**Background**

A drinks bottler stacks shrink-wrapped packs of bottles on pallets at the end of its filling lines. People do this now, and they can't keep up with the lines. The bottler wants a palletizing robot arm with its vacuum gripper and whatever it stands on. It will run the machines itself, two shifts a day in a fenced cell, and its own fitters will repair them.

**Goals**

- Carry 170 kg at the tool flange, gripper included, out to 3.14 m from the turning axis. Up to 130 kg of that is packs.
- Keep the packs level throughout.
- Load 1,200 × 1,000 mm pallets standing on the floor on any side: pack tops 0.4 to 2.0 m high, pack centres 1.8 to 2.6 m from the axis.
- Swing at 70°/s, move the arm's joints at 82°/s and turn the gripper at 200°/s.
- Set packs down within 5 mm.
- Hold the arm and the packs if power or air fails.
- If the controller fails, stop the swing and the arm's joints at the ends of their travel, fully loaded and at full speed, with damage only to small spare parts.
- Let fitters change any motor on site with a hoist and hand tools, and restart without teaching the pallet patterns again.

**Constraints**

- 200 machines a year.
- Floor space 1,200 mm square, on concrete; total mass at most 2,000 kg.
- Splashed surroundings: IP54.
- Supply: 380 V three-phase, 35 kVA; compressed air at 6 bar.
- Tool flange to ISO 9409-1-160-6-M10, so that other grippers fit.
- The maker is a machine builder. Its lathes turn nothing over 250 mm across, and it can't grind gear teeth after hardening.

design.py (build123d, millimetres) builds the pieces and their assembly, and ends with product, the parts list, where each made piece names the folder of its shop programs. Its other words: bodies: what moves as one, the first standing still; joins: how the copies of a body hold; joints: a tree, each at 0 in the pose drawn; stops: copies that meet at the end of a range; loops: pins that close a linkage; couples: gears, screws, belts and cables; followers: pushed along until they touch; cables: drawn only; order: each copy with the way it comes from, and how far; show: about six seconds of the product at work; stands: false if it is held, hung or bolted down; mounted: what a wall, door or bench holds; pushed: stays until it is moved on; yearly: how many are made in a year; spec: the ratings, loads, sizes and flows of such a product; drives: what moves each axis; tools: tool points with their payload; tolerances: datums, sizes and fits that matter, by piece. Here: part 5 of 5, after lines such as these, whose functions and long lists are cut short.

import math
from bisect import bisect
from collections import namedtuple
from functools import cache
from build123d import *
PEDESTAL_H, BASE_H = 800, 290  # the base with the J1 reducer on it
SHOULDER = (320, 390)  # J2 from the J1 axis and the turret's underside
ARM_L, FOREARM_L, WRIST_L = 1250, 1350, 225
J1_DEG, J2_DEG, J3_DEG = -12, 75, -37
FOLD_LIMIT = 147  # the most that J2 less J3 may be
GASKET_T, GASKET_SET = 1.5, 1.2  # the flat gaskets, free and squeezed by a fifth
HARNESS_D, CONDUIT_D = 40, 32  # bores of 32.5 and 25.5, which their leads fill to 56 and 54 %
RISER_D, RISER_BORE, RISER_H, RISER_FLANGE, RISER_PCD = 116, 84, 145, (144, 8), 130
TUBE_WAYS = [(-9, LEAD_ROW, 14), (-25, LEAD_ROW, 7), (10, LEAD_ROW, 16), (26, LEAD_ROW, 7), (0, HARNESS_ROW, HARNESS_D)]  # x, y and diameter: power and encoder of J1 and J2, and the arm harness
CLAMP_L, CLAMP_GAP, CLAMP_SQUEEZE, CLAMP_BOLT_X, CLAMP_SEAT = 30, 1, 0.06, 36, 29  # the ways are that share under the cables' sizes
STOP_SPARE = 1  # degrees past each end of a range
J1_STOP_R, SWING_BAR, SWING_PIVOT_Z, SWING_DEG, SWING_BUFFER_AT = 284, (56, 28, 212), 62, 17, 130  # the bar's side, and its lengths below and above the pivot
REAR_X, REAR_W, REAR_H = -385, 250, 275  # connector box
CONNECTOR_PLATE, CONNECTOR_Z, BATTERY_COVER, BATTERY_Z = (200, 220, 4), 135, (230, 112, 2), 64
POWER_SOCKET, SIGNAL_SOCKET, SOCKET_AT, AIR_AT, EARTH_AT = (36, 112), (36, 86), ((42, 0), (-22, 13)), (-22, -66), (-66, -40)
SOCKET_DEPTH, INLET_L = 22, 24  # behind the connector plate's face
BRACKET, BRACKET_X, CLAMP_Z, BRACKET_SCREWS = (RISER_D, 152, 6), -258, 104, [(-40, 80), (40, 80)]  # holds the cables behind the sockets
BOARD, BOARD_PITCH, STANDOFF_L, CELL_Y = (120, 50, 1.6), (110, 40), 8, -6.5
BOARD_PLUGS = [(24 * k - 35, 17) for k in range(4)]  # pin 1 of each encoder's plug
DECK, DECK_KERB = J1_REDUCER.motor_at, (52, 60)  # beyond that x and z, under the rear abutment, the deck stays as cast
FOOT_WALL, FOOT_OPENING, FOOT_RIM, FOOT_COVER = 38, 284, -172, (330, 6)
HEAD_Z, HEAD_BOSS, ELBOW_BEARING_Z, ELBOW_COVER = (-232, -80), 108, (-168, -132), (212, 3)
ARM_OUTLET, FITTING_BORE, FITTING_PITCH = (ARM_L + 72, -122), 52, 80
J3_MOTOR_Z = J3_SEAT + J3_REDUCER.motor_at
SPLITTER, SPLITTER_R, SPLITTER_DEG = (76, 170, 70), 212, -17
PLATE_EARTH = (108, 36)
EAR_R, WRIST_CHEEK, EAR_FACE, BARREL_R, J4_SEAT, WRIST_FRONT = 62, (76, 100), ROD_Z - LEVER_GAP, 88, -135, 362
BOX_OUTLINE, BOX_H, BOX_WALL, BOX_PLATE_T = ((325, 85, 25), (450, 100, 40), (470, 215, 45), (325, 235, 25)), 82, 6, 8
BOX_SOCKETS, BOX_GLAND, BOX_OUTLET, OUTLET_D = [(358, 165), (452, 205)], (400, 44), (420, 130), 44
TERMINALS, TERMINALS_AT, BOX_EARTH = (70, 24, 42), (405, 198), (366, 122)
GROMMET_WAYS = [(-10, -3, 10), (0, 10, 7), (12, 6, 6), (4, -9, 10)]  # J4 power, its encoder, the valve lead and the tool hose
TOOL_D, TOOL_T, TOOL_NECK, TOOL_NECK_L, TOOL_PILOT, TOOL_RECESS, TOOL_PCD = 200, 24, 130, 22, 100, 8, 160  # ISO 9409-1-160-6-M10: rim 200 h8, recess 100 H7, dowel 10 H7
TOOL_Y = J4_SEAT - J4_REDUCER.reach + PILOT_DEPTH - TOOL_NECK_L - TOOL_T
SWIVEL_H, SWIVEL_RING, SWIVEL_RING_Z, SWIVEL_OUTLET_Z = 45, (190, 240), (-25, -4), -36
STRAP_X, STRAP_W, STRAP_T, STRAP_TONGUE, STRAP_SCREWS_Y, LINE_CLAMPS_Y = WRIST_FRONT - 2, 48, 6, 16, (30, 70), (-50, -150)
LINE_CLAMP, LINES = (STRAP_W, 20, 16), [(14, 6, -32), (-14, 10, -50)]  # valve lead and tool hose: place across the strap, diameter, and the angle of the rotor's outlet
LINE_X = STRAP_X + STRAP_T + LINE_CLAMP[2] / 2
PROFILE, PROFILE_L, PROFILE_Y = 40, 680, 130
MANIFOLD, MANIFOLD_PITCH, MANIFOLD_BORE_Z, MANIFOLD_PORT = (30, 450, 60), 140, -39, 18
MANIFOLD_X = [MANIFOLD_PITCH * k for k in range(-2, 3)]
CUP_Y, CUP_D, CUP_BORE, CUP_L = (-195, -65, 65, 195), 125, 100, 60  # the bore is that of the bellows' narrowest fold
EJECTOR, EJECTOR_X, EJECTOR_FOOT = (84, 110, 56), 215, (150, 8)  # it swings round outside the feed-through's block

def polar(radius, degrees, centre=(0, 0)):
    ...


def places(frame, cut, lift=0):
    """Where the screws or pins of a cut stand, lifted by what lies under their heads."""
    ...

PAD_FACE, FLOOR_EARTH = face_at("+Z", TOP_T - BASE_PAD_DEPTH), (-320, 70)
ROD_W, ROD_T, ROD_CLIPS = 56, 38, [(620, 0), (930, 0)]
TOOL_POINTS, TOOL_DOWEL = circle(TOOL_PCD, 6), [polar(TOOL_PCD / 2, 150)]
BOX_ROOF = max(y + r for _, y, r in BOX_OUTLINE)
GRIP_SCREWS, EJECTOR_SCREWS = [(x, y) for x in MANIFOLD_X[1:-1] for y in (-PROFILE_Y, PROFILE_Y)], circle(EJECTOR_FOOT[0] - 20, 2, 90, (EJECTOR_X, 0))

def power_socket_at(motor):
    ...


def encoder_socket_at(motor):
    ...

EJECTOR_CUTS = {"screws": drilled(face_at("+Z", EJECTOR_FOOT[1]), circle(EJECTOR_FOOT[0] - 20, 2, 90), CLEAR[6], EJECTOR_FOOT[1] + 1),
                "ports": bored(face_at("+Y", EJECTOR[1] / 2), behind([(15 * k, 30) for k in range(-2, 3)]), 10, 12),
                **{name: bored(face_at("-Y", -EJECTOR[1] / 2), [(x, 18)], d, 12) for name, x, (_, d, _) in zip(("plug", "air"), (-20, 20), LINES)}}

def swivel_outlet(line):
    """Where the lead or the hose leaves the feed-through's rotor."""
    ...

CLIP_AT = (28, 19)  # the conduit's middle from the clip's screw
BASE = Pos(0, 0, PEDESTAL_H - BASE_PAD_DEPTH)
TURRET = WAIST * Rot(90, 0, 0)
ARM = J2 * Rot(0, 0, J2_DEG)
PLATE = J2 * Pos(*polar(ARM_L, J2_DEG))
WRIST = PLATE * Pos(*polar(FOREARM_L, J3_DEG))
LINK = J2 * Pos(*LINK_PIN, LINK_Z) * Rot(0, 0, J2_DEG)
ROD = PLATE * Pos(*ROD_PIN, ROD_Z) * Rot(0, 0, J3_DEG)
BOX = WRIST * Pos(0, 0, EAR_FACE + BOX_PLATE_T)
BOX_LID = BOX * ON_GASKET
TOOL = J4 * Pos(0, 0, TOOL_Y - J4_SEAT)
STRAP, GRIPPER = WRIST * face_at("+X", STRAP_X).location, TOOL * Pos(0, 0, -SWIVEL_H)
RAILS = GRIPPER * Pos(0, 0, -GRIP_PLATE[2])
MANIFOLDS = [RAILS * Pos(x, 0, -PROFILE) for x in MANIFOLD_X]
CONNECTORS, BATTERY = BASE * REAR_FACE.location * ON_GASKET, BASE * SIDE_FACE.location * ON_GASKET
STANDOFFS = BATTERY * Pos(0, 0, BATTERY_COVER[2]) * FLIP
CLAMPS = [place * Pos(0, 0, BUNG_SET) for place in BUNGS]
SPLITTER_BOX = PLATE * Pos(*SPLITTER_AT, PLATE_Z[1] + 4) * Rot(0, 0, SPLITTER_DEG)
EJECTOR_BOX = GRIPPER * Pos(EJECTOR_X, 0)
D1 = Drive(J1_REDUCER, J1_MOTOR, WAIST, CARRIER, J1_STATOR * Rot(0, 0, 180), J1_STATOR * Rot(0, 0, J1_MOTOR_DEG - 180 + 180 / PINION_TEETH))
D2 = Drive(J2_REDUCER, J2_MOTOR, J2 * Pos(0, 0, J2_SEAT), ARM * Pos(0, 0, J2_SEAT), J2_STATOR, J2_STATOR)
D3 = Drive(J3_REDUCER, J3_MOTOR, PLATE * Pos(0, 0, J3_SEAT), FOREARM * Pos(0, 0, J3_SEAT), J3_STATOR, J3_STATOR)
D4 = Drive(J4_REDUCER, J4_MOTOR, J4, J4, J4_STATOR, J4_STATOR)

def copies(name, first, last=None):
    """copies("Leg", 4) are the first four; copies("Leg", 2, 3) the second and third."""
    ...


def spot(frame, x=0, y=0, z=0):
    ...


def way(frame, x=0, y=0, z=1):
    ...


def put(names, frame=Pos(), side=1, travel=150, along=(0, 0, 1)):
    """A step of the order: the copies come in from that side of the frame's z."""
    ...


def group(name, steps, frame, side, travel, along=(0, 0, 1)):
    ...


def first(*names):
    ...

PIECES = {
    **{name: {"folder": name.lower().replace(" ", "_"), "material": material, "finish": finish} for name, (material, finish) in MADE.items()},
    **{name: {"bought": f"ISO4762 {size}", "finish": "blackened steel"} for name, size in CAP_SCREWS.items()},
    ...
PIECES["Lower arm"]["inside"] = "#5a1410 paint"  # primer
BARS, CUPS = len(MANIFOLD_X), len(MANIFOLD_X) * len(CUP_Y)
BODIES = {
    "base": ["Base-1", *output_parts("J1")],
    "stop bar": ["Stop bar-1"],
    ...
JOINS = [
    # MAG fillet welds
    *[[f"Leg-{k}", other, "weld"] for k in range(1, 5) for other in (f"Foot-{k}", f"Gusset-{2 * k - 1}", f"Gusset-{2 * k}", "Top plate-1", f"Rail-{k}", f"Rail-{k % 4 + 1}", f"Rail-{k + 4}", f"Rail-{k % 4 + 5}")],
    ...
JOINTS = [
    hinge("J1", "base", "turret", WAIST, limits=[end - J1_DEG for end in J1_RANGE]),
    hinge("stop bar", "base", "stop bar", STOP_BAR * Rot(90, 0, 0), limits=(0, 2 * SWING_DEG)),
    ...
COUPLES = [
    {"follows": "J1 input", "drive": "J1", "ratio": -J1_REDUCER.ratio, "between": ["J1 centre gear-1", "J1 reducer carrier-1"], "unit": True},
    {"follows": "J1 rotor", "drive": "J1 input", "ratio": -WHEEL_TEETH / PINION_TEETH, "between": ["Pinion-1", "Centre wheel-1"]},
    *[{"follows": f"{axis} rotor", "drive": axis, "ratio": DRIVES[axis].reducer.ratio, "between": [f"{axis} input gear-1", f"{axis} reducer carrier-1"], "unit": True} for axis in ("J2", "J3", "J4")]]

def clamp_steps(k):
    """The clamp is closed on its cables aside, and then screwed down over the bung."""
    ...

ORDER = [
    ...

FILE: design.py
    *group("gripper", [first(*copies("Manifold", BARS)), put(copies("Gripper rail", 2)), put(copies("Rail washer", 4)), put(copies("Outer frame screw", 4)),
                       *group("gripper plate", [first("Gripper plate-1"), put("Centring ring-1")], TOOL, 1, 150), put(copies("Inner frame screw", len(GRIP_SCREWS))), put("Ejector-1"), put(copies("Ejector screw", 2)),
                       put(copies("Hose fitting", BARS), TOOL, 1, 30, (0, 1, 0)), put(copies("Manifold plug", BARS), TOOL, -1, 30, (0, 1, 0)),
                       *group("feed-through", [first("Swivel rotor-1", "Swivel ring-1"), put("Tool dowel-2", TOOL, -1, 30)], TOOL, 1, 100)], TOOL, -1, 100),
    put(copies("Tool screw", 6), side=-1, travel=250), put(copies("Suction cup", CUPS), side=-1),
    {"group": "cable bracket", "steps": [first("Cable bracket-1"), *clamp_steps(2)]}, {"put": ["@cable bracket"], "path": [[-50, 0, 0], [0, 0, 3], [-150, 0, 0]]},
    put(copies("Bracket screw", 2), CONNECTORS), put("Connector gasket-1", CONNECTORS),
    *group("connector plate", [first("Connector plate-1"), put(["Power socket-1", "Signal socket-1"], CONNECTORS), put(copies("Socket screw", 8), CONNECTORS), put("Toothed washer-4", CONNECTORS),
                               put(["Earth screw-1", "Air inlet-1"], CONNECTORS), put("Toothed washer-5", CONNECTORS, -1), put(["Earth nut-1", "Air inlet nut-1"], CONNECTORS, -1)], CONNECTORS, 1, 80),
    put(copies("Connector plate screw", 6), CONNECTORS), put("Battery gasket-1", BATTERY),
    *group("battery cover", [first("Battery cover-1"), put(copies("Standoff", 4), BATTERY), put("Battery board-1", BATTERY, -1), put(copies("Board screw", 4), BATTERY, -1)], BATTERY, 1, 80),
    put(copies("Battery cover screw", 4), BATTERY)]


def via(body, frame, *stations):
    """Points of a cable on one body, each x, y, z and the way that it runs there."""
    return [[body, spot(frame, *station[:3]), way(frame, *station[3:])] for station in stations]


def laid(body, frame, radius, *corners):
    """A run of straight lengths, bent to that radius at each corner."""
    points = [Vector(corner) for corner in corners]
    stations = [(*points[0], *(points[1] - points[0]))]
    for before, corner, after in zip(points, points[1:], points[2:]):
        inward, outward = (corner - before).normalized(), (after - corner).normalized()
        turn = inward.get_angle(outward)
        tangent, steps = radius * math.tan(math.radians(turn / 2)), math.ceil(turn / 31)
        arc = Edge.make_tangent_arc(corner - inward * tangent, inward, corner + outward * tangent)
        stations += [(*(arc @ (k / steps)), *(arc % (k / steps))) for k in range(steps + 1)]
    return via(body, frame, *stations, (*points[-1], *(points[-1] - points[-2])))


def cable(d, *runs, finish="black rubber"):
    return {"d": d, "finish": finish, "through": [point for run in runs for point in run]}


def socket_back(socket, height, aside=0):
    return REAR_X - GASKET_SET - CONNECTOR_PLATE[2] + SOCKET_DEPTH, aside - SOCKET_AT[socket][0], height


def from_socket(socket, height, aside=0):
    return via("base", BASE, (*socket_back(socket, height, aside), 1, 0, 0))


def up_the_tube(way_index):
    """From its way in the lower clamp, round one wide bend and up the J1 tube and the riser, to its way in the upper clamp."""
    x, y, _ = TUBE_WAYS[way_index]
    lower = laid("base", BASE, HARNESS_BEND + x, (BUNDLE_X, y, CLAMP_Z - x), (x, y, CLAMP_Z - x), (x, y, BASE_H - 40))
    return lower + via("turret", CLAMPS[0], (x, y, -12, 0, 0, 1), (x, y, CLAMP_L + 2, 0, 0, 1))


def motor_lead(way_index, start, drive, socket, level, *corners):
    """From a socket in the base through J1; above the riser it bends over at that level, and runs by the corners to its plug on a motor."""
    (x, y, d), (out, _, along) = TUBE_WAYS[way_index], socket(drive.motor)
    plug = [spot(TURRET.inverse() * drive.stator, out + lead, 0, along) for lead in (90, 0)]
    return cable(d, start, up_the_tube(way_index), laid("turret", TURRET, 2 * d + 20, (x, RISER_TOP, -y), (x, level, -y), *corners, *plug))


def into_harness(aside, up, *slant):
    """The end of a tail, in the harness's mouth before the lower clamp."""
    return via("base", BASE, (BUNDLE_X, TUBE_WAYS[4][1] + aside, CLAMP_Z + up, 1, *slant))


def out_of_the_box(way_index):
    """From the terminal block through a way of the grommet."""
    dx, dy, _ = GROMMET_WAYS[way_index]
    x, y, z = BOX_OUTLET[0] + dx, BOX_OUTLET[1] + dy, TERMINALS[2] - 8
    return laid("wrist", BOX, 30, (x, TERMINALS_AT[1] - TERMINALS[1] / 2, z), (x, y, z), (x, y, -BOX_PLATE_T - 4))


def down_the_strap(line):
    """From the grommet through both line clamps into the feed-through's ring."""
    (dx, dy, _), (across, d, _) = GROMMET_WAYS[2 + line], LINES[line]
    x, y = BOX_OUTLET[0] + dx, BOX_OUTLET[1] + dy
    return laid("wrist", WRIST, 4 * d, (x, y, EAR_FACE - 12), (x, y, across), (x, 60, across), (LINE_X, LINE_CLAMPS_Y[0] + 36, across), (LINE_X, TOOL_Y + SWIVEL_RING_Z[1], across))


def to_the_ejector(line, inlet, *corners):
    """From the feed-through's rotor, low over the gripper plate and so under the ring's block, to that inlet."""
    start, end = [spot(places(frame, cut)[0]) for frame, cut in ((Pos(0, 0, SWIVEL_H), swivel_outlet(line)), (Pos(EJECTOR_X, 0), EJECTOR_CUTS[inlet]))]
    return laid("gripper", GRIPPER, 3.5 * LINES[line][1], start, *corners, end)


def into(body, drive, socket):
    """The plug on a motor's power or encoder socket."""
    return via(body, drive.stator, (*socket(drive.motor), -1, 0, 0))


HOSE, EARTH = "#9fb2c4 plastic", "#9ab82a plastic"
HARNESS_BEND, CONDUIT_BEND, BUNDLE_X, RISER_TOP = 125, 100, BRACKET_X - 20, DECK + RISER_H + CLAMP_L + 14  # two radii, and where the bundle through J1 begins and ends
CLIPPED = [(x, -CLIP_AT[0], -ROD_T / 2 - CLIP_AT[1]) for x, _ in ROD_CLIPS]
STUD_TIP = (REAR_X + 10, -EARTH_AT[0], CONNECTOR_Z + EARTH_AT[1])
HOSE_WAY = (BOX_OUTLET[0] + GROMMET_WAYS[3][0], BOX_OUTLET[1] + GROMMET_WAYS[3][1])

# Supplies, all from the controller's cabinet, which has the main switch, a breaker or fuse for each of them, and a two-channel stop circuit
# that cuts the drives and drops the brakes when the stop button is pressed or the cell's fence is opened, and when its own monitor,
# which reads the encoders of J1 to J3 without the controller, finds one of them or the fold too fast near its end:
#   380 V three-phase, 35 kVA, through line chokes to four servo drives, which the controller keeps within 30 kW together, and from them to the power socket: nine of its 70 A poles for J1 to J3, three of 40 A for J4; every power lead has an earth core
#     J1 motor, 17 A rated and 45 A peak, drive 1: J1 power lead, 4 x 4 mm2    J2 motor, 32 A and 69 A, drive 2: J2 power lead, 4 x 6 mm2
#     J3 motor, 20 A and 50 A, drive 3: arm harness and J3 power lead, 4 x 4 mm2    J4 motor, 5 A and 15 A, drive 4: arm harness, wrist conduit and J4 power lead, 4 x 1.5 mm2
#   24 V 5 A to the four brakes (1.1 A on J1 and J3, 1.5 A on J2, 0.8 A on J4), from each drive's brake output: 8 poles of the signal socket, the brake tail, and a pair in each power lead
#   5 V 0.2 A to each encoder, from its drive, beside its data, screen and the thermal switch's pair: 28 poles of the signal socket, and the encoder leads; 3.6 V backup from the battery board to the same plugs
#   24 V 1 A to the ejector's two valves (two outputs), its vacuum switch (one input) and the two tool sockets: 29 poles of the signal socket, signal tail, arm harness, wrist conduit, terminal block, valve lead, slip ring
#   air at 6 bar: air inlet, air hose, arm harness, wrist conduit, tool hose, rotary feed-through, ejector; vacuum from there to the five manifolds and twenty cups
# The leads that pass J1 and J2 are torsion cables for 360 degrees a metre. J1 twists them by 180 degrees along the 0.58 m of bend and upright run between the two clamps,
# and the bend gives the 10 mm that their winding takes up; J2 twists the harness in the loop at the arm's foot.
CABLES = [
    # J1 power lead and encoder lead: behind the post to the motor's rear
    motor_lead(0, from_socket(0, 145, -4), D1, power_socket_at, 440, (-242, 434, 6)),
    motor_lead(1, from_socket(1, 150, -14), D1, encoder_socket_at, 408, (-195, 408, -6), (-200, 460, 140)),
    # J2 power lead and encoder lead: down between the J1 motor and the shoulder, under the rear abutment, and up to the motor
    motor_lead(2, from_socket(0, 94, 4), D2, power_socket_at, 418, (28, 418, 128), (70, 244, 122), (70, 236, 340), (96, 390, 440)),
    motor_lead(3, from_socket(1, 108, -14), D2, encoder_socket_at, 396, (40, 396, 104), (76, 222, 100), (76, 216, 356), (104, 372, 470), (104, 372, 600)),

    # arm harness: J3 and J4 power, their encoders, the tool's signals and air; it enters the arm on the J2 axis and leaves it beside the elbow
    cable(HARNESS_D, up_the_tube(4),
          laid("turret", TURRET, HARNESS_BEND, (0, RISER_TOP, -TUBE_WAYS[4][1]), (0, 485, -TUBE_WAYS[4][1]), (0, 485, -350), (*SHOULDER, -350), (*SHOULDER, FOOT_RIM - 50)),
          laid("lower arm", ARM, HARNESS_BEND, (0, 0, FOOT_RIM - 40), (0, 0, -58), (520, -38, -95), (950, -60, -138), (1150, -130, -121), (*ARM_OUTLET, -121), (*ARM_OUTLET, HEAD_Z[0] - 165),
               (ARM_OUTLET[0] + 130, ARM_OUTLET[1] + 20, HEAD_Z[0] - 165)),
          via("elbow plate", PLATE, (195, 395, -170, 0.15, 0.5, 0.85), (240, 415, 80, 0.15, -0.3, 0.95), (268, 200, 258, -0.1, -1, 0.05)), via("elbow plate", SPLITTER_BOX, (0, SPLITTER[1] / 2, 35, 0, -1, 0))),
    # into the harness: the power tail of J3 and J4, the signal tail and the air hose; and the brake tail, from the signal socket to the power leads
    cable(16, from_socket(0, 116, 9), into_harness(-10, 0, 0.2, -0.1)),
    cable(10, from_socket(1, 134, 4), into_harness(7, 10, -0.1, -0.2)),
    cable(10, via("base", CONNECTORS, (*AIR_AT, CONNECTOR_PLATE[2] - INLET_L + 10, 0, 0, -1), (*AIR_AT, CONNECTOR_PLATE[2] - INLET_L - 4, 0, 0, -1)), into_harness(7, -10, 0, 0.3), finish=HOSE),
    cable(6, laid("base", BASE, 20, socket_back(1, 172, -10), (-335, *socket_back(1, 172, -10)[1:]), (-335, *socket_back(0, 172)[1:]), socket_back(0, 172))),
    # earth leads: power socket to the earth screw, earth screw to the pedestal, splitter to the elbow plate, terminal block to the box plate
    cable(6, laid("base", BASE, 20, socket_back(0, 82), (-340, -SOCKET_AT[0][0], 82), (-340, *STUD_TIP[1:]), STUD_TIP), finish=EARTH),
    cable(6, laid("base", BASE, 30, STUD_TIP, (*FLOOR_EARTH, STUD_TIP[2] - 14), (*FLOOR_EARTH, 6.5)), finish=EARTH),
    cable(5, via("elbow plate", SPLITTER_BOX, (-22, 52, SPLITTER[2], 0, 0, 1)), via("elbow plate", PLATE, (155, 18, J3_MOTOR_Z + 42, -1, 0.45, 0), (*PLATE_EARTH, J3_MOTOR_Z + 6.5, 0, 0, -1)), finish=EARTH),
    cable(3, laid("wrist", BOX, 12, (TERMINALS_AT[0] - 28, TERMINALS_AT[1] - TERMINALS[1] / 2, 22), (*BOX_EARTH, 22), (*BOX_EARTH, 6.5)), finish=EARTH),
    # J3 power lead and encoder lead
    cable(14, via("elbow plate", SPLITTER_BOX, (0, 25, SPLITTER[2], 0, 0, 1)), via("elbow plate", PLATE, (200, -25, 375, -0.1, 0.1, 1)), into("elbow plate", D3, power_socket_at)),
    cable(7, via("elbow plate", SPLITTER_BOX, (0, -10, SPLITTER[2], 0, 0, 1)), via("elbow plate", PLATE, (180, -45, 480, -0.25, 0.2, 1)), into("elbow plate", D3, encoder_socket_at)),
    # wrist conduit, along the upper rod: each end has a free loop of 755, of which J3's top end takes up 725 at most
    cable(CONDUIT_D, laid("elbow plate", SPLITTER_BOX, CONDUIT_BEND, (SPLITTER[0] / 2, 45, 35), (116, 45, 35), (157, 12, 186), (350, -8, 186), (357, 24, 72))[:-3],
          laid("upper rod", ROD, CONDUIT_BEND, (456, -62, 68), (456, -40, CLIPPED[0][2]), (560, -33, CLIPPED[0][2]))[3:-1],
          via("upper rod", ROD, *[(x + side * 10, y, z, 1, 0, 0) for x, y, z in CLIPPED for side in (-1, 1)]),
          via("wrist", WRIST, (100, 462, 110, 1, 1, 0.1), (262, 548, 138, 1, -0.05, 0.2)), via("wrist", BOX_LID, (BOX_GLAND[0], BOX_ROOF + 145, BOX_GLAND[1], 0, -1, 0), (BOX_GLAND[0], BOX_ROOF + 34, BOX_GLAND[1], 0, -1, 0))),
    # in the junction box: the conduit's wires, and the two tool sockets' leads
    cable(8, via("wrist", BOX_LID, (BOX_GLAND[0] - 5, BOX_ROOF + 6, BOX_GLAND[1] - 4, 0, -1, 0), (BOX_GLAND[0] - 5, TERMINALS_AT[1] + TERMINALS[1] / 2, TERMINALS[2] - 6, 0, -1, -0.25))),
    *[cable(4, via("wrist", BOX_LID, (x, y, BOX_H - 8, 0, 0, -1)), via("wrist", BOX, (TERMINALS_AT[0] + side * 32, TERMINALS_AT[1] + side * 6, TERMINALS[2], -side * 0.6, 0.5 - side * 0.5, -1))) for (x, y), side in zip(BOX_SOCKETS, (-1, 1))],
    # J4 power lead and encoder lead
    cable(10, out_of_the_box(0), via("wrist", WRIST, (405, 115, -80, -0.1, -0.1, -1), (310, 80, -165, -1, -0.1, 0)), into("wrist", D4, power_socket_at)),
    cable(7, out_of_the_box(1), via("wrist", WRIST, (410, 155, -70, -0.1, 0.1, -1), (310, 175, -145, -1, 0, 0)), into("wrist", D4, encoder_socket_at)),
    # valve lead and tool hose: each ends on the feed-through's ring, and goes on from its rotor
    cable(6, out_of_the_box(2), down_the_strap(0), finish="grey plastic"),
    cable(10, laid("wrist", BOX, 35, (BOX_GLAND[0] + 4, BOX_ROOF + 6, BOX_GLAND[1] + 4), (BOX_GLAND[0] + 4, BOX_ROOF - 25, BOX_GLAND[1] + 4), (*HOSE_WAY, BOX_GLAND[1] + 4), (*HOSE_WAY, -BOX_PLATE_T - 4)),
          down_the_strap(1), finish=HOSE),
    cable(6, to_the_ejector(0, "plug", (EJECTOR_X - 20, -122, 15)), finish="grey plastic"),
    cable(10, to_the_ejector(1, "air", (*polar(205, LINES[1][2]), SWIVEL_H + SWIVEL_OUTLET_Z), (EJECTOR_X + 20, -157, 18)), finish=HOSE),
    # vacuum hoses
    *[cable(10, via("gripper", port, (0, 0, 0, 0, 0, 1), (0, 0, 160, 0, 0, 1)), via("gripper", GRIPPER, ((EJECTOR_X + across + x) / 2, 315 + 12 * k, -28, x - EJECTOR_X - across, 0, -150)),
            via("gripper", place, (0, MANIFOLD[1] / 2 + 22, MANIFOLD_BORE_Z, 0, -1, 0)), finish=HOSE)
      for k, (across, _), port, x, place in zip((0, 1, 2, 1, 1), EJECTOR_CUTS["ports"].points, places(EJECTOR_BOX, EJECTOR_CUTS["ports"]), MANIFOLD_X, MANIFOLDS)],
    # battery leads, a pair for each encoder
    *[cable(3, via("base", STANDOFFS, (x + 1.25, y, STANDOFF_L + BOARD[2] + 0.5, 0, 0, 1), (x + 1.25, y, 45, 0, 0, 1)),
            via("base", BASE, (-70 + 6 * k, -150 + 6 * k, 56 + 5 * k, -0.8, 1, 0.1), (-265, -82, 120 + 6 * k, -1, 0.1, 0.4), (-312, -30, 176 + 4 * k, -0.3, 1, 0.3), (*socket_back(1, 172 + 4 * k, 6), -1, 0, 0))) for k, (x, y) in enumerate(BOARD_PLUGS)]]

product = {
    "name": "Four-axis palletizing robot on a pedestal",
    "yearly": 200,
    "pieces": PIECES,
    "bodies": BODIES,
    "joins": JOINS,
    "joints": JOINTS,
    "loops": [{"between": ["rear link", "elbow plate"], "at": spot(LINK, ARM_L), "axis": way(LINK)}, {"between": ["upper rod", "wrist"], "at": spot(ROD, FOREARM_L), "axis": way(ROD)}],
    "couples": COUPLES,
    "followers": [{"joint": "stop bar", "between": ["Stop bar-1", "Turret-1"], "pushed": True}],
    "stops": [{"joint": "stop bar", "at": at, "between": ["Stop bar-1", buffer]} for at, buffer in ((0, "Buffer-2"), (2 * SWING_DEG, "Buffer-1"))]
    + [{"joint": "elbow", "at": J2_DEG - J3_DEG - FOLD_LIMIT - STOP_SPARE, "between": ["Crush tube-3", "Lower arm-1"]}],
    # Rated and peak torques are the reducers'; each motor gives as much or more through its ratio at 80 %, up to the axis's full speed (on J2, 8180 N m at 1940 of its 2000 rpm).
    # Fully loaded at full reach, J2 holds 6970 N m and J3 3240; with all axes speeding up (J1 in 0.7 s, the others in 0.4), J1 asks 6300, J2 12,000 and J3 6400,
    # and the J1 main bearing gets 23,700 of its 24,500 N m. A reducer's rating is the mean torque of its life: J2's mean over a loaded way out and an empty way back is about 5500.
    "drives": [{"joint": axis, "by": [f"{axis} motor stator-1", f"{axis} motor rotor-1"], "rated": rated, "peak": peak, "speed": speed, "brake": True}
               for axis, rated, peak, speed in (("J1", 3920, 9800, 70), ("J2", 7000, 17500, 82), ("J3", 4900, 12250, 82), ("J4", 412, 1030, 200))],
    # Twenty cups at 0.6 bar of vacuum hold 9400 N on their narrowest folds; 147 kg at the tool's 9.3 m/s2 upward and 7.2 sideways ask 4930, with a friction of 0.5.
    # The robot works inside a fence, which keeps hands from its links.
    "tools": [{"on": "Gripper plate-1", "at": spot(RAILS, z=-PROFILE - MANIFOLD[2] - CUP_L), "payload_kg": 147}],  # 170 kg with the gripper's own 23, under the feed-through
    "cables": CABLES,
    "order": ORDER,
    "show": [
        {"move": {"J2": -12, "J3": -8}, "seconds": 1}, {"move": {"J2": 8, "J3": 32}, "seconds": 1},
        {"move": {"J1": -78, "J2": -10, "J3": 20, "J4": 90}, "seconds": 1.5}, {"move": {"J2": -45, "J3": -33}, "seconds": 1.2},
        {"move": {"J2": -5, "J3": 15}, "seconds": 1}, {"move": {"J1": 0, "J2": 0, "J3": 0, "J4": 0}, "seconds": 1.5}],
    "tolerances": {"Tool flange": {"datums": [[TOOL_D / 2 - 5, 0, 0], [TOOL_PILOT / 2, 0, TOOL_RECESS / 2]],  # ISO 9409-1: the dowel's round hole is placed from the face and the recess
                                   "features": [{"at": [*TOOL_DOWEL[0], 6], "size": "H7", "position": 0.04}]}},
    "stands": False,
    "mounted": copies("Foot", 4),
    "spec": {"grams": 1_780_000, "volts": 380, "watts": 35000, "ip": 54,
             "mates": [["Tool flange-1", "PCD 160"]],
             # the 0.6 bar lie below the atmosphere
             "flows": [{"of": "air", "bar": 0.6, "in": spot(place, 0, CUP_Y[0], -MANIFOLD[2] - 15), "out": spot(place, 0, MANIFOLD[1] / 2 + 15, MANIFOLD_BORE_Z), "bore": 5} for place in MANIFOLDS]}}
